I'm back from the robot builder's service department. They want a replacement servo motor for one joint of a heavy industrial robot: pinion fitted, holding brake and position feedback inside, packed with whatever the fitter uses up while installing it. The volume is 4,000 a year, at a works cost of 650 euros or less.

**Duty**
- 15 Nm continuous at 3,000 rpm. Short peaks of 45 Nm up to 3,500 rpm. Top speed 4,500 rpm.
- 400 V inverter. 24 V for the brake, which may sag by a tenth.
- With the power off, the shaft must hold 22 Nm.
- 10,000 hours at the rated point.
- Dusty, splashed surroundings, IP65, no cooling air. Gearbox oil stands against the front.

**Gearbox seat (given)**
- Bore 110 H7, 20 mm deep. Four M10 cap screws with 16 mm heads on a 165 mm circle, put in from behind.
- The fitter's push-off tools have M12 x 1 threads.
- Pinion: 14 straight teeth, module 1.75, 20 degrees, shift +0.4. Full depth is needed from 98 to 109 mm ahead of the mounting face.

**Harness (given)**
- Two plugs, up to 26 x 16 mm in section, are connected inside the motor.
- Its own gland plate seals the cables. It faces the gearbox and is held by two M4 screws at 56 mm centres, on a line 91 mm from the shaft's axis.
- The robot's measurement board supplies 7 V at 10 kHz and reads sine and cosine. The controller has an input for winding temperature.

**Room**
- 210 mm behind the mounting face.
- 85 mm from the axis to each side. On the harness side 125 mm, but only from 100 mm behind the mounting face, where the arm's casting ends.
- One fitter lifts it: 20 kg at most.

We wind, machine, grind and assemble in house, with sheet-metal and press shops. Regular suppliers cover forgings, plastics, rubber, every kind of casting, sintered parts, extrusions, gears, springs, heat treatment and circuit boards.

**Design reasoning**

**What the pinion does to the shaft**

The pitch radius is 12.25 mm, so 45 Nm gives 45 / 0.01225 / cos 20° = 3.9 kN on a tooth if one gear takes it all. The rated point gives 1.3 kN. The middle of the teeth stands 104 mm ahead of the mounting face, so this overhung load sizes the front bearing, the shaft's nose and the flange. Heat, with no air to carry it off, sizes the rest.

**Order along the shaft**

From the front: oil seal, fixed bearing, stator, brake, floating bearing, resolver, cover. The harness side is free only beyond 100 mm, where the stator stack ends (101 mm). The connection box therefore belongs to the rear housing, with its face at 133.5 mm. The rear bearing's hub sits inside the brake magnet, and the two overlap by 11 mm. The rear end comes to 191 mm.

**Short coils keep it short**

A distributed winding runs smoothly, but its crossing coil heads need some 25 mm at each end. Coils wound on single teeth need 10.5 mm. The difference, 2 x 14.5 mm, would put the rear end at 220 mm, beyond the 210 allowed. I take twelve teeth and eight poles.

Each coil has 124 turns of 0.71 mm wire, with four coils in parallel per phase. With an estimated flux linkage of 0.146 Wb, 12.5 A gives 1.5 x 4 x 0.146 x 12.5 x √2 = 15.5 Nm. At 4,500 rpm the hot voltage between lines is 1,885 x 0.146 x √1.5 = 337 V. With cold magnets I estimate 370 V, 7.5% below the inverter's 400.

The stack is 140 stamped sheets of 0.5 mm M400-50A, 80 mm in the bore. Sixteen magnets lie on two rotor packs of stamped sheets under glass-fibre bands, with a running gap of 0.7 mm. Teeth and poles cog every 15 degrees, so the two rows are offset by 7.5. The rear pack is the front one turned over, and one lamination serves both.

Folded slot liners, moulded PPS end insulators and T-shaped wedges insulate the coils. A ring board joins them in a star, and three thermistors watch one phase each.

**A housing that grips the stator**

The castings and the housing weigh about 3.6 kg together in aluminium. In iron they would weigh 3.6 x 7.2 / 2.7 = 9.6 kg and take the motor from 16.5 to 22.5 kg, over the limit.

The middle housing has one section over its 108 mm, so it is sawn from an extrusion and bored. That serves the cost aim: a casting would need its own die, cores and draft. Its corners are hollowed for the M10 heads and leave 5.2 mm of wall outside the 136 mm bore.

The stack is 136.2 mm and is shrunk in. The mean hoop stress is 0.2 / 136 x 70,000 = 103 MPa. At the thin corners I estimate about 220 MPa, still to be tested, so the alloy is 6061-T6. Its yield is only some 240 MPa, so a slimmer stack may be needed. A pin clocks the stack and holds it if heat loosens the fit.

**Castings at both ends**

Front flange, rear housing and cover are gravity die cast in A356. Pressure die casting is cheaper per piece, but the flange is 15 mm thick and would trap pores beside oil and bearing seats. Sand casting would leave more to machine on 4,000 sets a year. The dies need draft, and only the working faces are machined.

The flange has a 110 h7 pilot, 17 mm long, with a 3 mm O-ring. Two opposite bolt holes are tapped M12 x 1 for the push-off tools. Spigots with O-rings join flange, housing and rear housing. The cover's outline is irregular, so a flat die-cut cork gasket seals it and no groove has to be milled.

**Bearings for the overhang**

The bearing centres are 148.5 mm apart, and the teeth stand 109 mm ahead of the front one. At the rated load the front bearing carries 1.303 x (1 + 109 / 148.5) = 2.26 kN. A 6008, good for about 17 kN, would last (17 / 2.26)³ = 426 million turns, or 2,400 hours. A 6208 at about 30 kN lasts 13,000 hours. Behind, a 6205 carries 0.96 kN and floats against a wave spring, since shaft and housing grow differently. An O-ring keeps its outer ring from creeping.

**A separate pinion**

Cutting the teeth on the shaft would save a joint, but the whole shaft would then be case-hardening steel, with every other seat protected in the furnace. The pinion is 16MnCr5, hobbed and case-hardened. Its 22 mm stem is pressed 32 mm into the nose of a 42CrMo4 shaft.

An interference of 0.04 mm presses with 206,000 x 0.04 / 44 x (1 - 22² / 32²) = 99 MPa, a few less because the stem is drilled for a screw. Over some 28 mm of contact, at a friction of 0.12, that holds more than 200 Nm. An axial screw and a set screw on a flat back it up. With 3.9 kN on the teeth, the stem's root bears 3,900 x 42 / 1,041 = 157 MPa before notches. Fatigue at the fillet is still to be worked out.

**Holding without power**

Six springs of 150 N clamp a disc. One friction face would hold 900 x 0.043 x 0.35 = 13.5 Nm, which is too little. Two hold 27 Nm. When wear has opened the gap from 0.25 to 0.45 mm, the springs still give about 850 N, or 25 Nm.

The disc is a ground steel carrier with two bonded linings, sliding on a hexagon hub. Magnet body, armature and fixed plate are mild steel. The body is turned from thick tube. The two flat rings are laser-cut and ground, because the armature's thickness and the plate's flatness set the gap, together with the disc and three ground spacers. I estimate the magnet's pull at 1,600 N hot.

**Wires past the brake**

At least 5.5 mm is free between brake and housing wall. Three 3.2 mm phase leads pass there and go through a cast window in the rear web. The window is 34 mm wide, so the power plug can go through already wired. Both plugs snap into bent sheet brackets facing the box. The resolver suits the robot's measurement board and needs no electronics in this heat.

A moulded NBR seal presses its bead into a seat in the box's face, and the gland plate closes on it. Until then a polyester film covers the mouth.

**Putting it together, and opening it again**

1. The wound, impregnated stator drops into the heated housing and is pinned.
2. The pinion is pressed into the bare shaft, so no bearing feels the press. Then the rotor is built and balanced.
3. The flange goes on with its bearing. The rotor enters from the rear, pinion first. The circlip and the oil seal follow from the front.
4. The brake slides onto its hub in the open, where its gap can be gauged.
5. The power plug goes through the window and the rear housing closes the motor. Resolver, plugs, gasket and cover follow.

The fitter removes five M5 screws to reach the plugs. A spare gasket, the frame seal and a warning sticker are packed with the motor.

**Check against the brief**

- 15 Nm at 3,000 rpm: 15.5 Nm by calculation, but not shown as continuous. The winding's temperature is to be calculated and tested, with 19 mm left for a longer stack.
- 45 Nm up to 3,500 rpm: to be tested. I estimate 42 A, available up to 4,000 rpm.
- 4,500 rpm on 400 V: not shown, as the 370 V without load, with cold magnets, is an estimate. If the measured voltage passes 400, the coils need fewer turns. The torque left at that speed is to be tested.
- Holding 22 Nm: 25 Nm with worn linings, but unproven for weak springs. Their tolerance and loss in heat must stay under 12% together.
- Brake release at 21.6 V: to be tested. With worn linings I estimate 960 N against 850.
- 10,000 hours: open. A smooth load gives the bearings 13,000 hours in front and more behind, but shocks that add 9% use up the margin. The robot builder must give the gear's load factor. The lives of grease and oil seal are to be tested, as the inner rings may reach 105 to 125 °C.
- IP65, and tightness against gearbox oil: to be tested.
- Gearbox seat, push-off threads, pinion, harness plate and plugs: met. Pilot 17 mm of 20, holes on 165 mm, full teeth from 97 to 110 mm, M4 threads 56 mm apart at 91 mm, mouth 17 x 42 mm.
- Signals: met for the resolver. Whether the controller reads PTC thermistors is to be asked.
- Room: met. 191 mm of 210 behind the face, 111 of 125 on the harness side, 75.2 of 85 over the labels, box face at 133.5 mm.
- 20 kg: met at an estimated 16.5 kg.
- Fitter's consumables: met.
- 650 euros: not costed. Parts and hours have to be priced. The extruded housing, the single rotor lamination, bearing seats without steel sleeves and the flat gasket serve it.

Weak spots that stay open:
- At its loosest the stator's shrink fit lets go at about 120 °C, and the pin then holds alone. If the housing gets that hot, stacks must be paired with bores.
- The braked shaft can rock by about 0.6 degrees. Unless the robot builder allows it, the hexagon must fit closer.

design.py (build123d, millimetres) builds the pieces and their assembly, and ends with product, the parts list, where each made piece names the folder of its shop programs. Its other words: bodies: what moves as one, the first standing still; joins: how the copies of a body hold; joints: a tree, each at 0 in the pose drawn; after: joints that move first; flexible: thin and springy; stops: copies that meet at the end of a range; springs: their two ends; cables: drawn only; order: each copy with the way it comes from, and how far; show: about six seconds of the product at work; beside: lies by the product; part_of: the larger machine; in_place: wound, tied or threaded where it sits; yearly: how many are made in a year; spec: the ratings, loads, sizes and flows of such a product; drives: what moves each axis; tolerances: datums, sizes and fits that matter, by piece. Part 1 of 2:

FILE: design.py
"""Robot joint servo motor with pinion, holding brake and resolver, and the spares that come with it.

The motor's pieces are built about Z, the shaft's axis. Z0 is the flange's mounting face, +Z is the rear,
+Y is up, and the connection box stands on -X. Turned profiles are lists of (diameter, z); outlines are
lists of corners (x, y, radius), anticlockwise.
"""

import math
from functools import cache

from build123d import *


# ---------------------------------------------------------------- helpers

def polar(radius, angle):
    return radius * math.cos(math.radians(angle)), radius * math.sin(math.radians(angle))


def swung(points, angle):
    c, s = polar(1, angle)
    return [(x * c - y * s, x * s + y * c, *rest) for x, y, *rest in points]


def around(points, count):
    return [p for k in range(count) for p in swung(points, 360 * k / count)]


def mirrored(half):
    """The whole of an outline that is symmetric about X, from its half below the axis."""
    return half + [(x, -y, *rest) for x, y, *rest in reversed(half) if y]


def lean(height, angle):
    return abs(height) * math.tan(math.radians(angle))


def shrunk(corners, inset):
    """The corners of an outline whose sides have moved inward."""
    moved = []
    for a, b, c in zip(corners[-1:] + corners[:-1], corners, corners[1:] + corners[:1]):
        u, v = (Vector(b[:2]) - Vector(a[:2])).normalized(), (Vector(c[:2]) - Vector(b[:2])).normalized()
        p = Vector(b[:2]) + Vector(-u.Y - v.Y, u.X + v.X) * (inset / (1 + u.dot(v)))
        moved.append((p.X, p.Y, b[2] and b[2] - math.copysign(1, u.cross(v).Z) * inset))
    return moved


def outline(corners, z=0, inset=0):
    corners = shrunk(corners, inset)
    with BuildSketch(Plane.XY.offset(z)) as sketch:
        with BuildLine():
            FilletPolyline([c[:2] for c in corners], radius=[c[2] for c in corners], close=True)
        make_face()
    return sketch.sketch


def drafted(corners, z0, z1, angle, inset=0):
    """The two sections of a body that narrows from z0 to z1."""
    return [outline(corners, z0, inset), outline(corners, z1, inset + lean(z1 - z0, angle))]


def section(profile):
    """The half section of a turned shape; a third number rounds that corner."""
    with BuildSketch(Plane.XZ) as sketch:
        with BuildLine():
            FilletPolyline([(p[0] / 2, p[1]) for p in profile], radius=[p[2] if len(p) > 2 else 0 for p in profile], close=True)
        make_face()
    return sketch.sketch


def to_axis(profile):
    return [(0, profile[0][1]), *profile, (0, profile[-1][1])]


def ring(outside, bore, z0, z1, edge=0):
    """The profile of a ring with four equal chamfers."""
    if not edge:
        return [(bore, z0), (outside, z0), (outside, z1), (bore, z1)]
    return [(bore + 2 * edge, z0), (outside - 2 * edge, z0), (outside, z0 + edge), (outside, z1 - edge),
            (outside - 2 * edge, z1), (bore + 2 * edge, z1), (bore, z1 - edge), (bore, z0 + edge)]


def revolved(profile):
    with BuildPart() as part:
        revolve(section(profile), Axis.Z)
    return part.part


def drilled(d, depth):
    """A blind hole that points to -Z, with the drill's point."""
    return revolved([(0, 0), (d, 0), (d, -depth), (0, -depth - lean(d / 2, 90 - DRILL_POINT / 2))])


def tapped(d, depth):
    """A blind thread that points to -Z, drilled three pitches deeper."""
    core, bottom = d - PITCH[d], depth + 3 * PITCH[d]
    return revolved([(0, 0), (d, 0), (d, -depth), (core, -depth), (core, -bottom), (0, -bottom - lean(core / 2, 90 - DRILL_POINT / 2))])


def from_rear(places, z):
    return [Pos(x, y, z) for x, y in places]


def from_front(places, z):
    return [Pos(x, y, z) * Rot(180, 0, 0) for x, y in places]


# ---------------------------------------------------------------- shop standards

PITCH = {3: 0.5, 4: 0.7, 5: 0.8, 6: 1.0}
CLEARANCE = {3: 3.4, 4: 4.5, 5: 5.5, 6: 6.6}
CAP_HEAD = {5: (8.5, 4), 6: (10, 5)}  # ISO 4762: head, key
PAN_HEAD = {3: (5.6, 2.4), 4: (8, 3.1)}  # ISO 7045: head, height
SUNK_HEAD = 8.96  # ISO 10642 M4
DRILL_POINT = 140
LEAD = 0.5  # lead-in chamfer
EDGE_BREAK = 0.3  # on cut edges that a hand meets
STOCK = 1.2  # on cast faces that are machined
DRAFT, CORE_DRAFT, CAST_FILLET = 1.5, 2.5, 1.5
FILM = 0.2

# ---------------------------------------------------------------- outside

FLANGE, FLANGE_T, FLANGE_CORNER = 150, 15, 19
HALF = FLANGE / 2
BOLT_CIRCLE, BOLT_HOLE = 165, 11  # for four M10; circle and pilot are the robot maker's own gearbox seat
JACK_THREAD, JACK_PITCH = 12, 1  # two opposite bolt holes are tapped for the tools that push the motor out of its seat
PILOT_D, PILOT_L = 109.98, 17  # 110 h7
PILOT_RING_D, PILOT_CORD, PILOT_RING_Z, PILOT_GROOVE = 105, 3, -10.5, 4.2
RECESS_D, SEAL_BOSS_D, RECESS_Z = 86, 66, -10
FRONT_JOINT, REAR_JOINT, PARTING, COVER_JOINT, REAR_END = 17, 125, 136, 164, 191
FLAT, RELIEF, LOBE_R, RELIEF_R = 47, 50, 7, 9
NOTCH_EDGE, NOTCH_ROOT, NOTCH_FLOOR, NOTCH_R = 31, 34.5, 62.7, 5
BOX_END, BOX_KNEE, BOX_FOOT_W, BOX_END_W, BOX_FACE, BOX_GAP = 111, 85, 98, 76, 133.5, 2.5
SEAM = 0.5
GASKET_T, GASKET_SQUEEZE = 1, 0.2
COVER_FACE = COVER_JOINT + GASKET_T - GASKET_SQUEEZE
COVER_WALL, COVER_DOME, COVER_EDGE, COVER_SEAT = 3, 650, 3.5, 173
TIE_CIRCLE, TIE_ANGLE, TIE_SLOT, TIE_SEAT, TIE_LENGTH, TIE_THREAD = 160, 31, 13, 10, 25, 18.5
LOCK_WASHER, COVER_WASHER, EARTH_WASHER = (9.9, 6.1, 1.6), (8.8, 5.1, 1.6), (7, 4.1, 1.2)  # DIN 7980 M6, M5 and M4
DOWEL_D, DOWEL_L, DOWEL_DEPTH, DOWEL_SLIP = 4, 10, 5.5, 4.1

BOLTS = around([polar(BOLT_CIRCLE / 2, 45)], 4)
JACKS, PLAIN_BOLTS = BOLTS[::2], BOLTS[1::2]
TIES = around([polar(TIE_CIRCLE / 2, TIE_ANGLE)], 4)
LOBES = around([polar(TIE_CIRCLE / 2, 90 - TIE_ANGLE)], 4)
JOINT_DOWEL = LOBES[0]
BOX_SCREWS = [(-70, 43), (-83, -42)]
COVER_SCREWS = [LOBES[0], *BOX_SCREWS, *LOBES[2:]]
COVER_SCREW_L, COVER_THREAD, COVER_RECESS = 20, 13, 11.5
FLAT_HOLES = [p for angle in (0, 180, 270) for p in swung([(-25.5, 68.3)], angle)]
COVER_DOWELS = FLAT_HOLES[:2]
GASKET_HOLES, GASKET_HOLE_D = [(-78.5, 42), (-98, 37.3), (-98, -37.3)], 3

PLATE = around([(HALF, HALF, FLANGE_CORNER)], 4)
BODY = around([(FLAT, HALF, LOBE_R), (-FLAT, HALF, LOBE_R), (-RELIEF, RELIEF, RELIEF_R)], 4)
BUMP = FLAT + (RELIEF - FLAT) * (HALF - NOTCH_FLOOR) / (HALF - RELIEF)
NOTCHED_SIDE = [(FLAT, HALF, LOBE_R), (-NOTCH_EDGE, HALF, NOTCH_R), (-NOTCH_ROOT, NOTCH_FLOOR, NOTCH_R), (-BUMP, NOTCH_FLOOR, NOTCH_R), (-RELIEF, RELIEF, RELIEF_R)]
BOX_SIDE = [(-BOX_KNEE, BOX_FOOT_W / 2, 8), (-BOX_END, BOX_END_W / 2, 5), (-BOX_END, -BOX_END_W / 2, 5), (-BOX_KNEE, -BOX_FOOT_W / 2, 8)]
TUNNEL = [(-HALF, -BOX_FOOT_W / 2, 2), (-HALF, -NOTCH_ROOT, NOTCH_R), (-NOTCH_FLOOR, -NOTCH_ROOT, NOTCH_R), (-NOTCH_FLOOR, -BUMP, NOTCH_R)]  # for the screw under the box
FAR_SIDES = [(-RELIEF, -RELIEF, RELIEF_R), *swung(NOTCHED_SIDE, 180), *swung(NOTCHED_SIDE, 270)]
REAR = NOTCHED_SIDE + BOX_SIDE + TUNNEL + FAR_SIDES
COVER = NOTCHED_SIDE + BOX_SIDE + FAR_SIDES
BOX_FRONT = [(-HALF - BOX_GAP, BOX_FOOT_W / 2, 2), *BOX_SIDE, (-HALF - BOX_GAP, -BOX_FOOT_W / 2, 2)]
REAR_DRAFT = 1
JOINT_INSET = lean(COVER_JOINT - PARTING, REAR_DRAFT)
ROOM_D = 134
NECK = [(-45, 35, 3), (-102, 32, 3), (-102, -32, 3), (-45, -29, 3)]
BOX_POCKET, BOX_FLOOR = [(-101.4, 31, 4), (-101.4, -30.5, 4), (-63, -28, 3), (-71.5, 0, 55), (-62, 32, 3)], 139
COVER_BAY = [(31.5, 50, 2), (31.5, 70.5, 2.5), (-19.5, 70.5, 2.5), (-19.5, 50, 2)]
COVER_BOX = [(-40, 45, 2), (-60.5, 45, 2.5), (-60.5, 33.5, 7), (-79.5, 33.5, 7), (-79.5, 44.5, 2.5), (-85, 44.5, 4), (-106.5, 35, 2.5), (-106.5, -35, 2.5), (-92.5, -41, 2), (-92.5, -31, 4.5), (-45, -28.5, 2)]
COVER_POCKET, COVER_POCKET_END = [(-62, -35, 3), (-73.5, -35, 3), (-73.5, -45, 3), (-62, -45, 3)], 182  # cored over the screw's tunnel, outside the gasket's land

# The harness comes with its own gland plate, which grips and seals its cables. The fitter peels off the blanking film, pushes the frame seal's
# bead into the seat in the box's face, and draws the plate down on the seal with two M4 screws that stand inside its window.
FRAME_W, FRAME_BAND, FRAME_T, FRAME_BEAD_W, FRAME_BEAD_H, FRAME_GRIP = 33, 5, 4, 2.5, 2, 0.15
FRAME = mirrored([(0, -43, 2.5), (10, -43, 8), (FRAME_W, -33, 2.5)])
FRAME_WINDOW = mirrored([(FRAME_BAND, -38, 1), (9, -38, 3), (FRAME_W - FRAME_BAND, -29.7, 1)])
FRAME_X = -(HALF + BOX_GAP + BOX_END - FRAME_W) / 2
FRAME_SEAT = [(x + FRAME_X, y, r) for x, y, r in swung(shrunk(FRAME_WINDOW, FRAME_GRIP - FRAME_BEAD_W), 180)]
SEAT_FLOOR = BOX_FACE + FRAME_BEAD_H
MOUTH = mirrored([(-100, -21, 2), (FRAME_X - FRAME_BAND, -21, 2)])  # passes the harness's plugs
GLAND_SCREWS, GLAND_THREAD, GLAND_BOSS_D, GLAND_BOSS_END = [(-91, 28), (-91, -28)], 8, 10, 149  # blind
STICKER, CODE_LABEL, DATA_LABEL = (25, 25), (66, 35), (36, 49)
CODE_LABEL_AT, DATA_LABEL_AT = (8, 38), (2, 81.5)

# ---------------------------------------------------------------- bearings, seals and spigots

FRONT_BEARING, FRONT_BEARING_Z = (40, 52.6, 80, 18), -4  # 6208: bore, inner ring, outside, width
REAR_BEARING, REAR_BEARING_Z = (25, 33.6, 52, 15), 146  # 6205
HUB_FACE = FRONT_BEARING_Z + FRONT_BEARING[3]
SEAL_BORE, SEAL_D, SEAL_W, SEAL_SEAT = 35, 60, 7, -9.5  # DIN 3760 A 35 x 60 x 7
SEAL_WEB_D, BEARING_RELIEF_D, BEARING_RELIEF_Z = 54, 72, -6.5
CIRCLIP_GROOVE, CIRCLIP_T, CIRCLIP_SLOT, CIRCLIP_D = 37.5, 1.75, 1.85, 48  # DIN 471 40 x 1.75
RETAINER_D, RETAINER_BORE, RETAINER_T, RETAINER_THREAD = 106, 71, 4, 10
RETAINER_SCREWS = around([(46, 0)], 4)
RETAINER_FACE = HUB_FACE - 0.25  # the retainer bears on the outer ring and clamps it
FLANGE_HUB_D, FLANGE_ROOM_D, FLANGE_WEB, RIB, BOSS_D = 90, 127, 4.5, 3.5, 10
FRONT_BORE, STACK_BORE, REAR_BORE, PROFILE_BORE = 134, 136, 137, 131
SPIGOT_L, SPIGOT_PLAY, JOINT_CORD, JOINT_GROOVE, JOINT_GROOVE_DEPTH = 6.5, 0.06, 2, 2.8, 1.5
FRONT_RING_Z, REAR_RING_Z = FRONT_JOINT + SPIGOT_L / 2, REAR_JOINT - SPIGOT_L / 2
REAR_ROOM_D, WEB_FRONT, WEB_REAR, REAR_HUB_D, REAR_HUB_TOP = 129, 157, 161, 61.85, 166.5
WAVE_SPRING, WAVE_T, WAVES, WAVE_GAP = (52, 44, 2), 0.6, 4, 10  # outside, bore, fitted height; open over a few degrees at a crest, so that it clings in its bore
CREEP_CORD, CREEP_GROOVE, CREEP_GROOVE_DEPTH, CREEP_RING_Z = 1.5, 2.1, 1.15, 153.5  # an O-ring keeps the floating outer ring centred and still in the warm hub
SPRING_SEAT = REAR_BEARING_Z + REAR_BEARING[3] + WAVE_SPRING[2]

# ---------------------------------------------------------------- stator and rotor

SLOTS, POLES = 12, 8
LAMINATION_T, LAMINATIONS, STACK_Z = 0.5, 140, 31
STACK_L = LAMINATIONS * LAMINATION_T
STACK_END = STACK_Z + STACK_L
STATOR_D, STATOR_BORE = STACK_BORE + 0.2, 80  # shrink fit in an H6 bore: the housing goes on at 200 C, and at its loosest keeps its grip up to 120 C
STATOR_PIN, STATOR_PIN_Z, STATOR_GROOVE_R = (6, 8), 81.5, 66  # under the data label; clocks the stack
TOOTH_W, TIP_BACK, YOKE, SLOT_MOUTH = 11, 42, 59.5, 3
LINER_T, LINER_BEND, LINER_PLAY = 0.25, 0.5, 0.05
LINED = LINER_T + LINER_PLAY
WEDGE_T, WEDGE_WEB, WEDGE_LAP, WEDGE_PROUD = 0.6, 0.8, 3.2, 2
PEG_R, PEG_COUNT, PEG_D, PEG_L = 63.5, 3, 3, 2.5
PEGS, PEG_SLOT = around([(PEG_R, 0)], PEG_COUNT), (3.7, 3.1)  # radial slots centre the insulator, however far it has shrunk
CAP_D, CAP_T, CAP_BORE, CAP_WALL_D, CAP_H, CAP_HORN = 132, 2, 80.8, 125.4, 11.5, 16  # end insulator
CROWN, CAP_NOTCH = 4, (6, 3)  # its rounded tooth ends stand this high; a notch in its wall at each slot clears solder joints and passes leads
COIL_GAP, COIL_END, COIL_TAIL, WIRE_D = 2.8, (4.5, 6.5), (47.5, 3.5), 0.71  # the gap is the winding needle's lane
BOARD_D, BOARD_BORE, BOARD_T, TAIL_HOLE, PHASE_HOLE = 126, 86, 1.6, 1, 2.2
BOARD_Z = STACK_END + CAP_H
TAILS = around([(COIL_TAIL[0], -COIL_TAIL[1]), COIL_TAIL], SLOTS)
PTC_ANGLES, PTC_R, PTC_SIZE = (75, 105, 135), 55, (5, (COIL_GAP - WEDGE_WEB) / 2, 14)  # one against a coil of each phase
PTC_Y, PTC_TOP = -(COIL_GAP + WEDGE_WEB) / 4, STACK_END + CROWN
CORE_FLAT, MAGNET_W, MAGNET_R, MAGNET_CROWN, MAGNET_ROWS, BAND_T = 33.5, 25, 39, 28, 2, 0.3
SKEW = 180 / math.lcm(SLOTS, POLES)  # between the two rows of magnets: half a cogging period
CORE_SEAT, CORE_PLAY, CORE_RIB, CORE_KEYWAY, CORE_KEY_R = 42, 0.04, 1, 6, 18.5
BALANCE_D, BALANCE_BORE, BALANCE_T = 76, CORE_SEAT + 0.06, 6  # bonded, as stainless steel would grow out of a press fit


HALF_PITCH = 180 / SLOTS
TIP_EDGE = lean(TIP_BACK, HALF_PITCH) - SLOT_MOUTH / 2 / math.cos(math.radians(HALF_PITCH))


def off_tooth(*points):
    """Points that are given about a tooth, as they lie about the slot beside it."""
    return swung(points, -HALF_PITCH)


def on_centre(x, y=0):
    """The point at y from a slot's centre line that lies x along the tooth beside it."""
    return x / math.cos(math.radians(HALF_PITCH)) - lean(y, HALF_PITCH), -y


SLOT_WALL = [*off_tooth((TIP_BACK, TOOTH_W / 2, LINER_BEND + LINED), (YOKE, TOOTH_W / 2, LINER_BEND + LINED)), (*on_centre(YOKE), LINER_BEND + LINED)]
SLOT = mirrored([(STATOR_BORE / 2 - 2, -SLOT_MOUTH / 2, 0.3), *off_tooth((TIP_BACK, TIP_EDGE, 0.3)), *SLOT_WALL])  # about +X
STATOR_GROOVE = swung(mirrored([(STATOR_GROOVE_R, -STATOR_PIN[0] / 2 - 0.05, 0.3), (STACK_BORE / 2 + 0.8, -STATOR_PIN[0] / 2 - 0.05, 0.3)]), 90)
RIB_FOOT = MAGNET_W / 2 + 0.1
POLE_SEAT = [(CORE_FLAT + CORE_RIB, -RIB_FOOT, 0.25), (CORE_FLAT, -RIB_FOOT, 0), (CORE_FLAT, RIB_FOOT, 0), (CORE_FLAT + CORE_RIB, RIB_FOOT, 0.25)]
CORE = around(swung(POLE_SEAT, SKEW / 2), POLES)  # off the key by half the skew: the rear half of the stack is turned over

# ---------------------------------------------------------------- pinion and shaft

PINION_TIP, NOSE_END, NOSE_ROOT, NOSE_D, NOSE_BLEND = -111, -62, -24, 32, 2
MODULE, TEETH, SHIFT, PRESSURE_ANGLE, BACKLASH = 1.75, 14, 0.4, 20, 0.08
TIP_D = MODULE * (TEETH + 2 + 2 * SHIFT)
TOOTH_L, HOB_D = 14, 52  # behind their full depth the gaps run out on the hob's arc
TOOTH_DEPTH = 2.25 * MODULE
HOB_CENTRE = (TIP_D + HOB_D) / 2 - TOOTH_DEPTH
# The pinion's stem is pressed into the shaft's nose. At 45 N m on one mesh the stem's root bears 155 MPa and the nose 125 MPa, before notches,
# and the fit, which presses with 100 MPa, is pried with 60 MPa.
STEM_D, STEM_END, STEM_ROOT_R, NOSE_FLOOR, PINION_SEAT = 22, -30, 1.5, -28, -70
TIP_HOLE, SIDE_HOLE, SIDE_HOLE_Z, KEY_ANGLE = 9, 8, -50.5, 200
SET_SCREW, STEM_FLAT, STEM_FLAT_W, STEM_FLAT_R = (6, 5), 9.5, 8, 1  # deep in the side hole, on a flat of the stem
HUB_KEY, HUB_KEY_Z = (8, 7, 14, 4, 3.3), 126  # DIN 6885 A: width, height, length, depth in shaft and hub
COLLAR_D, NECK_D, HUB_SEAT, TAIL_SHOULDER_D = 48, 36, 30, 16
PINION_PRESS, HUB_PRESS, BEARING_PRESS, NOSE_THREAD, TAIL_THREAD = 0.04, 0.05, 0.01, 10, 12.5

# ---------------------------------------------------------------- brake

BRAKE_D, BRAKE_BORE, BRAKE_L, BRAKE_GAP, BRAKE_TURN = 116, 62, 25, 0.25, -20
POLE_BORE, POLE_L, POLE_D, WINDOW_D, WINDOW_L, BRAKE_CIRCLE = 54, 12, 75, 95, 18.5, 105
ARMATURE_T, ARMATURE_RELIEF, BRAKE_PLATE_T = 5.7, 4, 3.7
DISC_D, CARRIER_T, LINING, LINING_T, DISC_PLAY = 96, 1.7, (95, 76), 1, 0.1
DISC_T = CARRIER_T + 2 * LINING_T
BRAKE_FACE = WEB_FRONT - BRAKE_L
ARMATURE_Z = BRAKE_FACE - BRAKE_GAP - ARMATURE_T
DISC_Z = ARMATURE_Z - DISC_T
BRAKE_PLATE_Z = DISC_Z - BRAKE_PLATE_T
SPACER_D, SPACER_BORE, SPACER_L, SPACER_EDGE, SPACER_PLAY = 8, 4.3, BRAKE_FACE - DISC_Z, 0.3, 0.15
SPRING_D, SPRING_WIRE, SPRING_COILS, SPRING_FREE, SPRING_POCKET = 8, 1.6, 6, 19.8, (8.4, 16)  # 150 N each
SPRING_L = SPRING_POCKET[1] + BRAKE_GAP
SPRINGS, SPACERS, BRAKE_MOUNTS = (around([polar(BRAKE_CIRCLE / 2, BRAKE_TURN + first)], count) for first, count in ((0, 6), (30, 3), (90, 3)))
BRAKE_THREAD, MOUNT_THREAD = 8, 10
BRAKE_LEAD, BRAKE_LEAD_HOLE = polar((POLE_D + WINDOW_D) / 4, 35), 5
HUB_FLATS, HUB_D, HUB_Z, HUB_L, HUB_DRIVE, HUB_NOSE_D = 54, 60, 118, 16, 7.4, 48

# ---------------------------------------------------------------- resolver, plugs and leads

RESOLVER_D, RESOLVER_BORE, RESOLVER_ROTOR_D, RESOLVER_L, RESOLVER_Z = 36.8, 10, 24, 16, 164  # size 15
RESOLVER_FLANGE_D, RESOLVER_FLANGE_T, CLAMP_Z, RESOLVER_BOSS_D = 41, 2, 173.5, 47
RESOLVER_END = RESOLVER_Z + RESOLVER_L
BOSS_FACE = CLAMP_Z - 0.2  # the clamp bears on the resolver's flange
CLAMP_D, CLAMP_BORE, CLAMP_T, CLAMP_THREAD, EAR_D = 58, 37.4, 1.5, 6, 9
CLAMP_SCREWS = around([(24.5, 0)], 3)
TAIL_WASHER = (15, 5.3, 2)  # DIN 7349 M5
PLUG, PLUG_NOSE, PLUG_X, PLUG_Y, PLUG_Z = (26, 16, 24), 8, 0, 47, 174.5
POWER_WAYS, CONTROL_WAYS, RESOLVER_WAYS = (2, 7.62, -4.5), (2, 3.5, 8), (3, 5.7, 0)  # columns, pitch and middle of each block of two rows
BRACKET_W, BRACKET_T, BRACKET_BEND, BRACKET_FOOT, BRACKET_H, BRACKET_HOLE, PLUG_PLAY = 32, 1.5, 1.2, 14, 22.2, (-9.5, 7), 0.4
BRACKET_Z = WEB_REAR + 1
BRACKET_SCREWS = [(PLUG_X + BRACKET_HOLE[0], side * PLUG_Y + way * BRACKET_HOLE[1]) for side in (1, -1) for way in (1, -1)]
EARTH, LUG_T, LUG_L, LUG_BARREL = (45, -9), 0.8, 15, 4.6
LEAD_R, PHASE_ANGLES = 60.2, (-15, 15, 45)  # the leads are soldered in over the slots, between the coils' heads
PHASES = [polar(LEAD_R, angle) for angle in PHASE_ANGLES]
PORT_ANGLE, PORT_W, PORT_FROM, PORT_TO, PORT_WAIST = 25, 34, 37, 62.3, 158  # the window in the web, which passes the power plug on its leads

# ---------------------------------------------------------------- turned profiles, each from the end that the tool enters


def groove(root, outside, z, width):
    return [(root, z - width / 2), (outside + 2, z - width / 2), (outside + 2, z + width / 2), (root, z + width / 2)]


def groove_edges(outside, z, width):
    """What the breaks of a groove's two edges take away."""
    low, high = outside - 2 * EDGE_BREAK, outside + 2 * EDGE_BREAK
    return [(low, z - width / 2), (high, z - width / 2 - 2 * EDGE_BREAK), (high, z + width / 2 + 2 * EDGE_BREAK), (low, z + width / 2)]


FRONT_SPIGOT_D, REAR_SPIGOT_D = FRONT_BORE - SPIGOT_PLAY, REAR_BORE - SPIGOT_PLAY
FRONT_RING_D, REAR_RING_D = FRONT_BORE - 2 * JOINT_GROOVE_DEPTH, REAR_BORE - 2 * JOINT_GROOVE_DEPTH
SWING = 204  # clears the flange's corners
PILOT = [(PILOT_D - 1.6, -PILOT_L), (PILOT_D, -PILOT_L + 1.5), (PILOT_D, 0), (SWING, 0)]
SEAL_POCKET = [(SEAL_D + 1.2, -PILOT_L), (SEAL_D, -PILOT_L + 1), (SEAL_D, SEAL_SEAT), (SEAL_WEB_D - 3 * STOCK, SEAL_SEAT)]
FRONT_SPIGOT = [(FRONT_SPIGOT_D - 1.2, FRONT_JOINT + SPIGOT_L), (FRONT_SPIGOT_D, FRONT_JOINT + SPIGOT_L - 1), (FRONT_SPIGOT_D, FRONT_JOINT), (SWING, FRONT_JOINT)]
FRONT_SEAT_D, REAR_SEAT_D = FRONT_BEARING[2] - 0.03, REAR_BEARING[2] + 0.01  # N7, in the warmed flange, and H7
FRONT_SEAT = [(RETAINER_D + 2, HUB_FACE + 2 * STOCK), (RETAINER_D + 2, RETAINER_FACE), (FRONT_SEAT_D + 2 * LEAD, RETAINER_FACE), (FRONT_SEAT_D, RETAINER_FACE - LEAD), (FRONT_SEAT_D, FRONT_BEARING_Z),
              (BEARING_RELIEF_D, FRONT_BEARING_Z), (BEARING_RELIEF_D, BEARING_RELIEF_Z), (SEAL_WEB_D, BEARING_RELIEF_Z), (SEAL_WEB_D, SEAL_SEAT - 2 * STOCK)]
HOUSING_BORE = [(REAR_BORE + 1.2, REAR_JOINT), (REAR_BORE, REAR_JOINT - 1), (REAR_BORE, REAR_JOINT - SPIGOT_L - 1), (STACK_BORE, REAR_JOINT - SPIGOT_L - 3),
                (STACK_BORE, STACK_Z), (FRONT_BORE, STACK_Z), (FRONT_BORE, FRONT_JOINT + 1), (FRONT_BORE + 1.2, FRONT_JOINT)]
REAR_SPIGOT = [(REAR_SPIGOT_D - 1.2, REAR_JOINT - SPIGOT_L), (REAR_SPIGOT_D, REAR_JOINT - SPIGOT_L + 1), (REAR_SPIGOT_D, REAR_JOINT), (SWING, REAR_JOINT)]
BRAKE_SEAT = [(REAR_HUB_D - 2 * LEAD, REAR_BEARING_Z), (REAR_HUB_D, REAR_BEARING_Z + LEAD), (REAR_HUB_D, WEB_FRONT), (BRAKE_D + 1, WEB_FRONT)]
RESOLVER_SEAT_D = RESOLVER_D + 0.05
CREEP_GROOVE_D = REAR_SEAT_D + 2 * CREEP_GROOVE_DEPTH
REAR_SEAT = [(REAR_SEAT_D + 2 * LEAD, REAR_BEARING_Z), (REAR_SEAT_D, REAR_BEARING_Z + LEAD), (REAR_SEAT_D, SPRING_SEAT), (RESOLVER_SEAT_D, SPRING_SEAT), (RESOLVER_SEAT_D, BOSS_FACE + 2 * STOCK)]


def steps(*seats):
    """A shaft's end from its seats (diameter, from z, to z, chamfer across, chamfer along), the thinnest first."""
    return [p for d, z0, z1, across, along in seats for p in ((d - 2 * across, z0), (d, z0 + math.copysign(along, z1 - z0)), (d, z1))]


SHAFT_END, COLLAR_END, CORE_END = RESOLVER_END - 0.5, STACK_Z - BALANCE_T, STACK_END + BALANCE_T
SEAL_TRACK_END, REAR_BEARING_END = SEAL_SEAT + 0.5, REAR_BEARING_Z + REAR_BEARING[3]
FRONT_SEATS = [(SEAL_BORE, NOSE_ROOT, SEAL_TRACK_END, (SEAL_BORE - NOSE_D) / 2, 2.5), (FRONT_BEARING[0] + BEARING_PRESS, SEAL_TRACK_END, HUB_FACE, 0.4, 0.7)]
REAR_SEATS = [(RESOLVER_BORE - 0.01, SHAFT_END, RESOLVER_Z, LEAD, LEAD), (TAIL_SHOULDER_D, RESOLVER_Z, REAR_BEARING_END, 0.3, 0.3), (REAR_BEARING[0] + BEARING_PRESS, REAR_BEARING_END, REAR_BEARING_Z, 0.6, 1),
              (HUB_SEAT + HUB_PRESS, REAR_BEARING_Z, HUB_Z, 0.4, 0.7), (NECK_D, HUB_Z, CORE_END, LEAD, LEAD), (CORE_SEAT, CORE_END, COLLAR_END, 0.6, 1)]
NOSE = [(NOSE_D - 2 * LEAD, NOSE_END), (NOSE_D, NOSE_END + LEAD), (NOSE_D, NOSE_ROOT, NOSE_BLEND)]
SHAFT = NOSE + steps(*FRONT_SEATS)[1:] + [(COLLAR_D - 2 * LEAD, HUB_FACE), (COLLAR_D, HUB_FACE + LEAD), (COLLAR_D, COLLAR_END - LEAD), (COLLAR_D - 2 * LEAD, COLLAR_END)] + steps(*REAR_SEATS)[::-1]
NOSE_LEAD = STEM_ROOT_R + 0.2
NOSE_BORE = [(STEM_D + 2 * NOSE_LEAD, NOSE_END), (STEM_D, NOSE_END + NOSE_LEAD), (STEM_D, STEM_END - 1.5), (STEM_D + 0.4, STEM_END - 0.5), (STEM_D + 0.4, NOSE_FLOOR, 1), (STEM_D - 3, NOSE_FLOOR)]
BLANK = [(TIP_D - 2, PINION_TIP), (TIP_D, PINION_TIP + 1), (TIP_D, NOSE_END)]
STEM = [(STEM_D + PINION_PRESS - 1.2, STEM_END), (STEM_D + PINION_PRESS, STEM_END - 2), (STEM_D + PINION_PRESS, NOSE_END, STEM_ROOT_R)]


# ---------------------------------------------------------------- housings

def outside_of(profile):
    """What a turning tool takes from around a spigot and off the face beside it."""
    way = math.copysign(1, profile[0][1] - profile[-1][1])
    return [*profile, (profile[-1][0], profile[0][1] + way), (profile[0][0] - 1, profile[0][1] + way)]


def cast_spigot(d, end, face, draft):
    """A spigot with its stock, draft and root fillet."""
    root = d + 2 * STOCK + 2 * lean(end - face, draft)
    return to_axis([(d + 2 * STOCK, end), (root, face, CAST_FILLET), (root + 3 * CAST_FILLET, face), (root + 3 * CAST_FILLET, face + math.copysign(1, face - end))])


def tie_slot(width):
    x, y = TIES[0]
    return [(x - width / 2, y - width / 2, width / 2 - 0.5), (x + 2 * width, y - width / 2, 2), (x + 2 * width, y + width / 2, 2), (x - width / 2, y + width / 2, width / 2 - 0.5)]


HEAD_SLOTS = [swung(tie_slot(TIE_SLOT + 0.5), 90 * k) for k in range(4)]
FACE_INSET, SLOT_INSET = lean(FLANGE_T, DRAFT), lean(STOCK, CORE_DRAFT)  # of the drafted rim and slots, on the mounting face


@cache
def flange_casting():
    top = FRONT_JOINT + SPIGOT_L
    recess = 2 * lean(PILOT_L + RECESS_Z, 4)
    seal, web, relief, seat = (d - 2 * STOCK for d in (SEAL_D, SEAL_WEB_D, BEARING_RELIEF_D, FRONT_SEAT_D))
    with BuildPart() as part:
        loft(drafted(PLATE, FLANGE_T, -STOCK, DRAFT), ruled=True)
        loft(drafted(BODY, FLANGE_T, FRONT_JOINT + STOCK, CORE_DRAFT), ruled=True)
        revolve(section(cast_spigot(PILOT_D, -PILOT_L, -STOCK, DRAFT)), Axis.Z)
        revolve(section(cast_spigot(FRONT_SPIGOT_D, top, FRONT_JOINT + STOCK, CORE_DRAFT)), Axis.Z)
        # recess round the seal's boss
        revolve(section([(SEAL_BOSS_D, -PILOT_L), (RECESS_D, -PILOT_L), (RECESS_D - recess, RECESS_Z, 2), (SEAL_BOSS_D + recess, RECESS_Z, 2)]), Axis.Z, mode=Mode.SUBTRACT)
        # cored bore and the room for the end winding
        revolve(section(to_axis([
            (seal + 0.4, -PILOT_L), (seal - 0.4, SEAL_SEAT - STOCK, 1), (web + 0.1, SEAL_SEAT - STOCK), (web - 0.1, (SEAL_SEAT + BEARING_RELIEF_Z) / 2), (web + 0.1, BEARING_RELIEF_Z + STOCK),
            (relief - 0.3, BEARING_RELIEF_Z + STOCK, 1), (relief, FRONT_BEARING_Z + STOCK), (seat - 1, FRONT_BEARING_Z + STOCK, 1), (seat + 0.5, HUB_FACE + STOCK),
            (FLANGE_ROOM_D - 1, HUB_FACE + STOCK, 1), (FLANGE_ROOM_D, top)])), Axis.Z, mode=Mode.SUBTRACT)
        # pockets between eight ribs and four screw bosses
        with BuildSketch(Plane.XY.offset(HUB_FACE + STOCK)) as pockets:
            Circle(FLANGE_ROOM_D / 2 - 2)
            Circle(FLANGE_HUB_D / 2, mode=Mode.SUBTRACT)
            with PolarLocations(FLANGE_HUB_D / 2, 8):
                Rectangle(FLANGE_HUB_D, RIB, mode=Mode.SUBTRACT)
            with Locations(RETAINER_SCREWS):
                Circle(BOSS_D / 2, mode=Mode.SUBTRACT)
            fillet(pockets.vertices(), 2.5)
        extrude(amount=FLANGE_WEB - HUB_FACE - STOCK, taper=3, mode=Mode.SUBTRACT)
        fillet(part.faces().filter_by_position(Axis.Z, FLANGE_WEB - 0.01, FLANGE_WEB + 0.01).filter_by(Plane.XY).edges(), CAST_FILLET)
        # edge slots for the tie screws' heads, and cored bolt holes
        for slot in HEAD_SLOTS:
            loft(drafted(slot, -STOCK, TIE_SEAT, CORE_DRAFT), ruled=True, mode=Mode.SUBTRACT)
        with Locations(from_rear(BOLTS, -STOCK)):
            Cone(BOLT_HOLE / 2 - STOCK, BOLT_HOLE / 2 - STOCK - lean(FLANGE_T + STOCK, CORE_DRAFT), FLANGE_T + STOCK, align=(Align.CENTER, Align.CENTER, Align.MIN), mode=Mode.SUBTRACT)
    return part.part


def make_front_flange():
    with BuildPart() as part:
        add(flange_casting())
        for cut in (outside_of(PILOT), outside_of(FRONT_SPIGOT), to_axis(SEAL_POCKET), to_axis(FRONT_SEAT),
                    groove(PILOT_RING_D, PILOT_D, PILOT_RING_Z, PILOT_GROOVE), groove_edges(PILOT_D, PILOT_RING_Z, PILOT_GROOVE),
                    groove(FRONT_RING_D, FRONT_BORE, FRONT_RING_Z, JOINT_GROOVE)):
            revolve(section(cut), Axis.Z, mode=Mode.SUBTRACT)
        # edge breaks round the joint face, the mounting face and its slots, and at both ends of the bolt holes
        chamfer(part.faces().filter_by(Plane.XY).filter_by_position(Axis.Z, FRONT_JOINT - 0.01, FRONT_JOINT + 0.01)[0].outer_wire().edges(), EDGE_BREAK)
        with BuildPart(mode=Mode.SUBTRACT):
            extrude(outline(PLATE, 0, -1), 2 * EDGE_BREAK)
            loft(drafted(PLATE, 2 * EDGE_BREAK, 0, 45, FACE_INSET - EDGE_BREAK), ruled=True, mode=Mode.SUBTRACT)
        for slot in HEAD_SLOTS:
            loft(drafted(slot, 0, 2 * EDGE_BREAK, 45, SLOT_INSET - EDGE_BREAK), ruled=True, mode=Mode.SUBTRACT)
        for places, d in ((PLAIN_BOLTS, BOLT_HOLE), (JACKS, JACK_THREAD)):
            with Locations(from_front(places, 0) + from_rear(places, FLANGE_T)):
                CounterSinkHole(d / 2, d / 2 + EDGE_BREAK, FLANGE_T / 2 + 1, 90)
        with Locations(TIES):
            Hole(CLEARANCE[6] / 2)
        with Locations(from_rear(RETAINER_SCREWS, HUB_FACE)):
            add(tapped(4, RETAINER_THREAD), mode=Mode.SUBTRACT)
        with Locations(from_rear([JOINT_DOWEL], FRONT_JOINT)):
            add(drilled(DOWEL_SLIP, DOWEL_DEPTH), mode=Mode.SUBTRACT)
    return part.part


def make_stator_housing():
    with BuildPart() as part:
        extrude(outline(BODY, FRONT_JOINT), REAR_JOINT - FRONT_JOINT)
        chamfer(part.faces().filter_by(Plane.XY).edges(), SEAM)
        revolve(section(to_axis(HOUSING_BORE)), Axis.Z, mode=Mode.SUBTRACT)
        with Locations(from_front(TIES, FRONT_JOINT) + from_rear(TIES, REAR_JOINT)):
            add(tapped(6, TIE_THREAD), mode=Mode.SUBTRACT)
        with Locations(from_front([JOINT_DOWEL], FRONT_JOINT) + from_rear([JOINT_DOWEL], REAR_JOINT)):
            add(drilled(DOWEL_D, DOWEL_DEPTH + 1), mode=Mode.SUBTRACT)
        with Locations(Pos(0, HALF, STATOR_PIN_Z) * Rot(-90, 0, 0)):
            Hole(STATOR_PIN[0] / 2, HALF - STATOR_GROOVE_R)
    return part.part


def room(z, inset=0):
    """The opening that the rear housing and the gasket share."""
    with BuildSketch(Plane.XY.offset(z)) as sketch:
        Circle(ROOM_D / 2 - inset)
        add(outline(NECK, 0, inset))
        fillet(sketch.vertices().filter_by(lambda v: abs(math.hypot(v.X, v.Y) - ROOM_D / 2 + inset) < 0.01 and v.X < 0), 4 + inset)
    return sketch.sketch


def port(z, inset=0):
    with BuildSketch(Plane.XY.offset(z)) as sketch:
        Circle(PORT_TO - inset)
        with Locations(polar(PORT_FROM + inset, PORT_ANGLE)):
            Rectangle(PORT_TO, PORT_W - 2 * inset, rotation=PORT_ANGLE, align=(Align.MIN, Align.CENTER), mode=Mode.INTERSECT)
        fillet(sketch.vertices(), 3 - inset)
    return sketch.sketch


@cache
def rear_casting():
    front, top = REAR_JOINT - SPIGOT_L, COVER_JOINT + STOCK
    hub, nose, floor = REAR_HUB_D + 2 * STOCK, REAR_BEARING_Z - STOCK, WEB_FRONT - STOCK
    seat, bore = REAR_SEAT_D - 2 * STOCK, RESOLVER_SEAT_D - 2 * STOCK
    with BuildPart() as part:
        loft(drafted(BODY, PARTING, REAR_JOINT - STOCK, DRAFT), ruled=True)
        loft(drafted(BOX_FRONT, PARTING, BOX_FACE, CORE_DRAFT), ruled=True)
        loft(drafted(REAR, PARTING, top, REAR_DRAFT), ruled=True)
        revolve(section(cast_spigot(REAR_SPIGOT_D, front, REAR_JOINT - STOCK, CORE_DRAFT)), Axis.Z)
        # room for the plugs, the box and its mouth
        loft([room(top), room(WEB_REAR, lean(top - WEB_REAR, 5))], ruled=True, mode=Mode.SUBTRACT)
        fillet(part.faces().filter_by(Plane.XY).filter_by_position(Axis.Z, WEB_REAR - 0.01, WEB_REAR + 0.01).edges(), CAST_FILLET)
        loft(drafted(BOX_POCKET, WEB_REAR + CAST_FILLET, BOX_FLOOR, CORE_DRAFT), ruled=True, mode=Mode.SUBTRACT)
        fillet(part.faces().filter_by(Plane.XY).filter_by_position(Axis.Z, BOX_FLOOR - 0.01, BOX_FLOOR + 0.01).edges(), CAST_FILLET)
        for z in (BOX_FLOOR + 2, BOX_FACE):
            loft([outline(MOUTH, PARTING), outline(MOUTH, z, -lean(z - PARTING, CORE_DRAFT))], ruled=True, mode=Mode.SUBTRACT)
        with Locations(from_rear(GLAND_SCREWS, BOX_FLOOR)):
            Cone(GLAND_BOSS_D / 2 + lean(GLAND_BOSS_END - BOX_FLOOR, CORE_DRAFT), GLAND_BOSS_D / 2, GLAND_BOSS_END - BOX_FLOOR, align=(Align.CENTER, Align.CENTER, Align.MIN))
        # bearing hub, resolver boss, and pads for brackets and earth
        revolve(section(to_axis([(REAR_HUB_D + 3, WEB_REAR - 1), (REAR_HUB_D + 3, WEB_REAR), (REAR_HUB_D - 1, WEB_REAR, 1), (REAR_HUB_D - 2, REAR_HUB_TOP, 1.5),
                                 (RESOLVER_BOSS_D + 1, REAR_HUB_TOP, 1), (RESOLVER_BOSS_D, BOSS_FACE + STOCK)])), Axis.Z)
        for places, z in ((CLAMP_SCREWS, BOSS_FACE + STOCK), (BRACKET_SCREWS, BRACKET_Z + STOCK), ([EARTH], top)):
            with Locations(from_rear(places, WEB_REAR)):
                Cone(EAR_D / 2 + 0.5, EAR_D / 2, z - WEB_REAR, align=(Align.CENTER, Align.CENTER, Align.MIN))
        # room for the brake, and the cored bore
        revolve(section(to_axis([
            (REAR_ROOM_D, front), (REAR_ROOM_D - 2 * lean(floor - front, DRAFT), floor, 1), (hub + 2 * lean(floor - nose, CORE_DRAFT), floor, 1), (hub, nose), (seat + 0.5, nose),
            (seat - 1, SPRING_SEAT - STOCK, 1), (bore + 0.2, SPRING_SEAT - STOCK), (bore - 0.4, REAR_HUB_TOP), (bore + 0.4, BOSS_FACE + STOCK)])), Axis.Z, mode=Mode.SUBTRACT)
        for z in (floor - 1, WEB_REAR + 0.5):
            loft([port(PORT_WAIST), port(z, -lean(z - PORT_WAIST, 10))], ruled=True, mode=Mode.SUBTRACT)
    return part.part


def make_rear_housing():
    with BuildPart() as part:
        add(rear_casting())
        for cut in (outside_of(REAR_SPIGOT), groove(REAR_RING_D, REAR_BORE, REAR_RING_Z, JOINT_GROOVE), to_axis(REAR_SEAT),
                    ring(CREEP_GROOVE_D, REAR_SEAT_D - 1, CREEP_RING_Z - CREEP_GROOVE / 2, CREEP_RING_Z + CREEP_GROOVE / 2),
                    to_axis([(BRAKE_D + 1, REAR_BEARING_Z - 2 * STOCK), *BRAKE_SEAT[::-1]]),
                    ring(2 * SWING, REAR_HUB_D + 2, COVER_JOINT, COVER_JOINT + 2 * STOCK),
                    to_axis([(RESOLVER_FLANGE_D + 0.4, CLAMP_Z - RESOLVER_FLANGE_T), (RESOLVER_FLANGE_D + 0.4, BOSS_FACE), (REAR_HUB_D, BOSS_FACE), (REAR_HUB_D, BOSS_FACE + 2 * STOCK)])):
            revolve(section(cut), Axis.Z, mode=Mode.SUBTRACT)
        with Locations(from_rear(BRACKET_SCREWS, BRACKET_Z + 2 * STOCK)):
            Hole(EAR_D / 2 + 1, 2 * STOCK)
        with Locations(from_rear(TIES, PARTING + 1)):
            Hole(CLEARANCE[6] / 2, PARTING - REAR_JOINT + 2)
        for places, d in ((BRAKE_MOUNTS, CLEARANCE[5]), (BRACKET_SCREWS, 3), ([EARTH], 4)):
            with Locations(from_rear(places, COVER_JOINT)):
                Hole(d / 2, COVER_JOINT - WEB_FRONT + 2)
        with Locations(from_rear(COVER_SCREWS, COVER_JOINT)):
            add(tapped(5, COVER_THREAD), mode=Mode.SUBTRACT)
        with Locations(from_rear(CLAMP_SCREWS, BOSS_FACE)):
            add(tapped(3, CLAMP_THREAD), mode=Mode.SUBTRACT)
        with Locations(from_rear(COVER_DOWELS, COVER_JOINT)):
            add(drilled(DOWEL_D, DOWEL_DEPTH + 1), mode=Mode.SUBTRACT)
        with Locations(from_front([JOINT_DOWEL], REAR_JOINT)):
            add(drilled(DOWEL_SLIP, DOWEL_DEPTH), mode=Mode.SUBTRACT)
        extrude(outline(FRAME_SEAT, BOX_FACE), FRAME_BEAD_H, dir=(0, 0, 1), mode=Mode.SUBTRACT)
        with Locations(from_front(GLAND_SCREWS, SEAT_FLOOR)):
            add(tapped(4, GLAND_THREAD), mode=Mode.SUBTRACT)
    return part.part


def cover_recess(x, y, width):
    """A recess for a screw's head at (x, y), open toward +Y."""
    left, low = x - COVER_RECESS / 2, y - COVER_RECESS / 2
    return [(left, low, 4.5), (left + width, low, 4.5), (left + width, y + 20, 2), (left, y + 20, 2)]


def cover_room(z, inset=0):
    """The inside of the cover: it follows the outside, round the bosses of screws and dowels."""
    with BuildSketch(Plane.XY.offset(z)) as sketch:
        Circle(ROOM_D / 2 - inset)
        for corners in (COVER_BOX, *(swung(COVER_BAY, angle) for angle in (0, 180, 270))):
            add(outline(corners, 0, inset))
        fillet(sketch.vertices().filter_by(lambda v: abs(math.hypot(v.X, v.Y) - ROOM_D / 2 + inset) < 0.001), 2 + inset)
    return sketch.sketch


@cache
def cover_casting():
    face = COVER_FACE - STOCK
    with BuildPart() as hollow:
        loft([cover_room(face), cover_room(REAR_END, lean(REAR_END - face, DRAFT))], ruled=True)
        with Locations((0, 0, REAR_END - COVER_DOME)):
            Sphere(COVER_DOME - COVER_WALL, rotation=(90, 0, 0), mode=Mode.INTERSECT)
        fillet(hollow.faces().filter_by(GeomType.SPHERE).edges(), 1)
    with BuildPart() as part:
        loft(drafted(COVER, face, REAR_END + 1, DRAFT, JOINT_INSET), ruled=True)
        with Locations((0, 0, REAR_END - COVER_DOME)):
            Sphere(COVER_DOME, rotation=(90, 0, 0), mode=Mode.INTERSECT)
        fillet(part.faces().filter_by(GeomType.SPHERE).edges(), COVER_EDGE)
        recesses = [swung(cover_recess(*LOBES[0], 2.5 * COVER_RECESS), angle) for angle in (0, 180, 270)]
        recesses += [cover_recess(*BOX_SCREWS[0], COVER_RECESS), swung(cover_recess(*swung(BOX_SCREWS, 180)[1], COVER_RECESS), 180)]
        for recess in recesses:
            loft([outline(recess, COVER_SEAT), outline(recess, REAR_END, -lean(REAR_END - COVER_SEAT, CORE_DRAFT))], ruled=True, mode=Mode.SUBTRACT)
        add(hollow.part, mode=Mode.SUBTRACT)
        loft(drafted(COVER_POCKET, face, COVER_POCKET_END, CORE_DRAFT), ruled=True, mode=Mode.SUBTRACT)
    return part.part


def make_cover():
    with BuildPart() as part:
        add(cover_casting())
        split(bisect_by=Plane.XY.offset(COVER_FACE))
        with Locations(from_rear(COVER_SCREWS, COVER_FACE)):
            Hole(CLEARANCE[5] / 2, COVER_SEAT - COVER_FACE + 1)
        with Locations(from_front(COVER_DOWELS, COVER_FACE)):
            add(drilled(DOWEL_SLIP, DOWEL_DEPTH), mode=Mode.SUBTRACT)
    return part.part


def make_bearing_retainer():
    with BuildPart() as part:
        revolve(section(ring(RETAINER_D, RETAINER_BORE, 0, RETAINER_T)), Axis.Z)
        with Locations(from_rear(RETAINER_SCREWS, RETAINER_T)):
            CounterSinkHole(CLEARANCE[4] / 2, SUNK_HEAD / 2, counter_sink_angle=90)
    return part.part


# ---------------------------------------------------------------- stator

def slotted(outside, bore):
    with BuildSketch() as sketch:
        Circle(outside / 2)
        Circle(bore / 2, mode=Mode.SUBTRACT)
        with PolarLocations(0, SLOTS, HALF_PITCH):
            add(outline(SLOT), mode=Mode.SUBTRACT)
    return sketch.sketch


def make_stator_lamination():
    with BuildPart() as part:
        extrude(slotted(STATOR_D, STATOR_BORE), LAMINATION_T)
        extrude(outline(STATOR_GROOVE), LAMINATION_T, mode=Mode.SUBTRACT)
        with BuildSketch():
            with PolarLocations(PEG_R, PEG_COUNT):
                SlotOverall(*PEG_SLOT)
        extrude(amount=LAMINATION_T, mode=Mode.SUBTRACT)
    return part.part


CAP_HOLLOW = mirrored([(TIP_BACK + 1.5, CAP_T - TOOTH_W / 2, 1), (YOKE - 1, CAP_T - TOOTH_W / 2, 1)])  # under each crown, for even walls

def make_end_insulator():
    wall = around([polar(on_centre(YOKE)[0] + 0.2, HALF_PITCH) + (3,)], SLOTS)
    horn = mirrored([(CAP_BORE / 2 + 0.1, -CAP_HORN / 2, 0.5), (TIP_BACK, -CAP_HORN / 2, 0.5)])
    (notch_w, notch_depth), round_edge = CAP_NOTCH, CROWN - CAP_T
    with BuildPart() as crown:
        with BuildSketch(Plane.YZ.offset(TIP_BACK - 0.5)) as arch:
            with Locations((0, CAP_T / 2)):
                Rectangle(TOOTH_W, CROWN - CAP_T / 2, align=(Align.CENTER, Align.MIN))
            fillet(arch.vertices().group_by(Axis.Y)[-1], round_edge)
        extrude(amount=YOKE - TIP_BACK + 1.5)
    with BuildPart() as notch:
        with BuildSketch(Plane.YZ.offset(YOKE - 2)):
            with Locations((0, CAP_H - notch_depth)):
                Trapezoid(notch_w + 1, notch_depth + 1, 83, rotation=180, align=(Align.CENTER, Align.MAX))
        extrude(amount=CAP_D / 2 - YOKE + 2)
    with BuildPart() as part:
        extrude(slotted(CAP_D, CAP_BORE), CAP_T)
        with BuildPart():
            revolve(section(to_axis([(CAP_WALL_D, CAP_T), (CAP_WALL_D - 2 * lean(CAP_H - CAP_T, 1), CAP_H)])), Axis.Z)
            loft([outline(wall, CAP_T), outline(wall, CAP_H, -lean(CAP_H - CAP_T, 1))], ruled=True, mode=Mode.SUBTRACT)
            with PolarLocations(0, SLOTS, HALF_PITCH):
                add(notch.part, mode=Mode.SUBTRACT)
        with PolarLocations(0, SLOTS):
            add(crown.part)
        for k in range(SLOTS):
            loft(drafted(swung(horn, 360 * k / SLOTS), CAP_T, CAP_H, 1), ruled=True)
            loft(drafted(swung(CAP_HOLLOW, 360 * k / SLOTS), 0, CROWN - CAP_T, 5), ruled=True, mode=Mode.SUBTRACT)
        with Locations(PEGS):
            Cone(PEG_D / 2 - 0.15, PEG_D / 2, PEG_L, align=(Align.CENTER, Align.CENTER, Align.MAX))
    return part.part


def liner_face(inset):
    """The corners of a liner's face that lies this far inside the slot's wall, from lip to lip."""
    (tip,), (lip,) = off_tooth((TIP_BACK, TIP_EDGE, 0)), off_tooth((TIP_BACK + inset, TIP_EDGE, 0))
    return [lip, *shrunk(mirrored([tip, *SLOT_WALL]), inset)[1:-1], (lip[0], -lip[1], 0)]


LINER = liner_face(LINER_PLAY)
LINER_L = STACK_L + 2 * CROWN
WEDGE_L = LINER_L + 2 * WEDGE_PROUD


def make_slot_liner():  # its ends, which the first layer of wire folds over the crowns, are drawn straight
    with BuildPart() as part:
        extrude(outline(LINER + liner_face(LINED)[::-1]), LINER_L)
    return part.part


def make_slot_wedge():
    """A T that is pushed into the needle's lane: its flanges shut the slot behind the liner's lips, and its web parts the two phases."""
    low, high, edge = TIP_BACK + LINED, TIP_BACK + LINED + WEDGE_T, TIP_EDGE - WEDGE_LAP
    half = [(*on_centre(low), 0), *off_tooth((low, edge, 0), (high, edge, 0)), (*on_centre(high, WEDGE_WEB / 2), 0), (*on_centre(YOKE - LINED - 0.1, WEDGE_WEB / 2), 0)]
    with BuildPart() as part:
        extrude(outline(mirrored(half)), WEDGE_L)
    return part.part


def make_coil():
    pitch = math.radians(HALF_PITCH)
    with BuildPart() as part:
        for x, end in zip((TIP_BACK + LINED + WEDGE_T, YOKE - LINED), COIL_END):
            with BuildSketch(Plane.YZ.offset(x)):
                RectangleRounded(2 * x * math.tan(pitch) - COIL_GAP / math.cos(pitch), LINER_L + 2 * end, end)
        loft(ruled=True)
        with Locations((YOKE, 0)):
            Box(YOKE, TOOTH_W + 2 * LINED, LINER_L, mode=Mode.SUBTRACT)
        flanks = part.edges().filter_by(Axis.Z).filter_by(lambda e: abs(abs(e.center().Y) - TOOTH_W / 2 - LINED) < 0.01)
        chamfer(flanks.group_by(Axis.X)[-1], LINER_BEND)
        with BuildSketch(Plane.XY.offset(LINER_L / 2 + 1)):
            with Locations(TAILS[:2]):
                Circle(WIRE_D / 2)
        extrude(amount=CAP_H - CROWN + BOARD_T - 0.5)
    return part.part


def make_star_board():
    with BuildPart() as part:
        revolve(section(ring(BOARD_D, BOARD_BORE, 0, BOARD_T)), Axis.Z)
        for places, d in ((TAILS, TAIL_HOLE), (PHASES, PHASE_HOLE)):
            with Locations(places):
                Hole(d / 2)
    return part.part


def make_thermistor():
    with BuildPart() as part:
        Box(*PTC_SIZE, align=(Align.CENTER, Align.CENTER, Align.MAX))
    return part.part


# ---------------------------------------------------------------- rotor

def key_plane(radius, z):
    """A plane that faces +X at this radius, its own X along the shaft."""
    return Plane((radius, 0, z), x_dir=(0, 0, 1), z_dir=(1, 0, 0))


HUB_KEY_PLANE = key_plane(HUB_SEAT / 2 - HUB_KEY[3], HUB_KEY_Z)
CORE_KEYWAY_Z = (STACK_Z - CORE_KEYWAY / 2 - 0.5, CORE_END + CORE_KEYWAY / 2 + 1)


def make_shaft():
    with BuildPart() as part:
        revolve(section(to_axis(SHAFT)), Axis.Z)
        revolve(section(groove(CIRCLIP_GROOVE, FRONT_BEARING[0], FRONT_BEARING_Z - CIRCLIP_SLOT / 2, CIRCLIP_SLOT)), Axis.Z, mode=Mode.SUBTRACT)
        for plane, length, width in ((HUB_KEY_PLANE, HUB_KEY[2], HUB_KEY[0]),
                                     (key_plane(CORE_KEY_R, sum(CORE_KEYWAY_Z) / 2), CORE_KEYWAY_Z[1] - CORE_KEYWAY_Z[0], CORE_KEYWAY)):
            with BuildSketch(plane):
                SlotOverall(length, width)
            extrude(amount=width, mode=Mode.SUBTRACT)
        revolve(section(to_axis(NOSE_BORE)), Axis.Z, mode=Mode.SUBTRACT)
        with Locations(from_front([(0, 0)], NOSE_FLOOR)):
            add(tapped(5, NOSE_THREAD), mode=Mode.SUBTRACT)
        with Locations(from_rear([(0, 0)], SHAFT_END)):
            add(tapped(5, TAIL_THREAD), mode=Mode.SUBTRACT)
            add(revolved(to_axis([(6, 0), (5, -lean(0.5, 60))])), mode=Mode.SUBTRACT)  # DIN 332 D centre
        with Locations(key_plane(NOSE_D / 2, SIDE_HOLE_Z)):
            CounterSinkHole(SET_SCREW[0] / 2, SIDE_HOLE / 2, NOSE_D / 2, 90)
    return part.part


def tooth_gap(z):
    """The involute gap between two teeth, about +X."""
    pitch, alpha = MODULE * TEETH / 2, math.radians(PRESSURE_ANGLE)
    base, root = pitch * math.cos(alpha), pitch + MODULE * (SHIFT - 1.25)
    half = (MODULE * (math.pi / 2 - 2 * SHIFT * math.tan(alpha)) + BACKLASH) / (2 * pitch) - (math.tan(alpha) - alpha)
    radii = [base + (TIP_D / 2 + 0.3 - base) * (k / 5) ** 1.5 for k in range(6)]
    flank = [polar(r, math.degrees(half + math.tan(math.acos(base / r)) - math.acos(base / r))) for r in radii]
    other = [(x, -y) for x, y in flank]
    with BuildSketch(Plane.XY.offset(z)) as sketch:
        with BuildLine():
            Spline(flank)
            Polyline(flank[-1], (NOSE_D / 2, 0), other[-1])
            Spline(other)
            ThreePointArc(flank[0], (root, 0), other[0])
        make_face()
    return sketch.sketch


def make_pinion():
    end = PINION_TIP + TOOTH_L
    with BuildPart() as gap:
        extrude(tooth_gap(end), TOOTH_L + 1, dir=(0, 0, -1))
        revolve(tooth_gap(end), Axis((HOB_CENTRE, 0, end), (0, 1, 0)), math.degrees(math.acos(1 - 2 * TOOTH_DEPTH / HOB_D)) + 2)
    with BuildPart() as part:
        revolve(section(to_axis(BLANK + STEM[::-1])), Axis.Z)
        with PolarLocations(0, TEETH, 180 / TEETH):
            add(gap.part, mode=Mode.SUBTRACT)
        revolve(section(to_axis([(CLEARANCE[5], STEM_END), (CLEARANCE[5], PINION_SEAT), (TIP_HOLE, PINION_SEAT), (TIP_HOLE, PINION_TIP + LEAD), (TIP_HOLE + 2 * LEAD, PINION_TIP)])), Axis.Z, mode=Mode.SUBTRACT)
        with BuildSketch(Plane.XZ):
            with Locations((STEM_FLAT, SIDE_HOLE_Z)):
                RectangleRounded(STEM_D, STEM_FLAT_W, STEM_FLAT_R, align=(Align.MIN, Align.CENTER))
        extrude(amount=STEM_D / 2, both=True, mode=Mode.SUBTRACT)
    return part.part


def core_bore():
    with BuildSketch() as sketch:
        Circle((CORE_SEAT + CORE_PLAY) / 2)
        with Locations((CORE_KEY_R + 0.2, 0)):
            RectangleRounded(CORE_KEYWAY, CORE_KEYWAY - CORE_PLAY, 0.4, align=(Align.MIN, Align.CENTER), mode=Mode.SUBTRACT)
    return sketch.sketch


CORE_HOLES, CORE_HOLE_D = around([(28, 0)], POLES // 2), 5  # for the stacking pins


def make_rotor_lamination():
    with BuildPart() as part:
        with BuildSketch():
            add(outline(CORE))
            add(core_bore(), mode=Mode.SUBTRACT)
            with Locations(CORE_HOLES):
                Circle(CORE_HOLE_D / 2, mode=Mode.SUBTRACT)
        extrude(amount=LAMINATION_T)
    return part.part
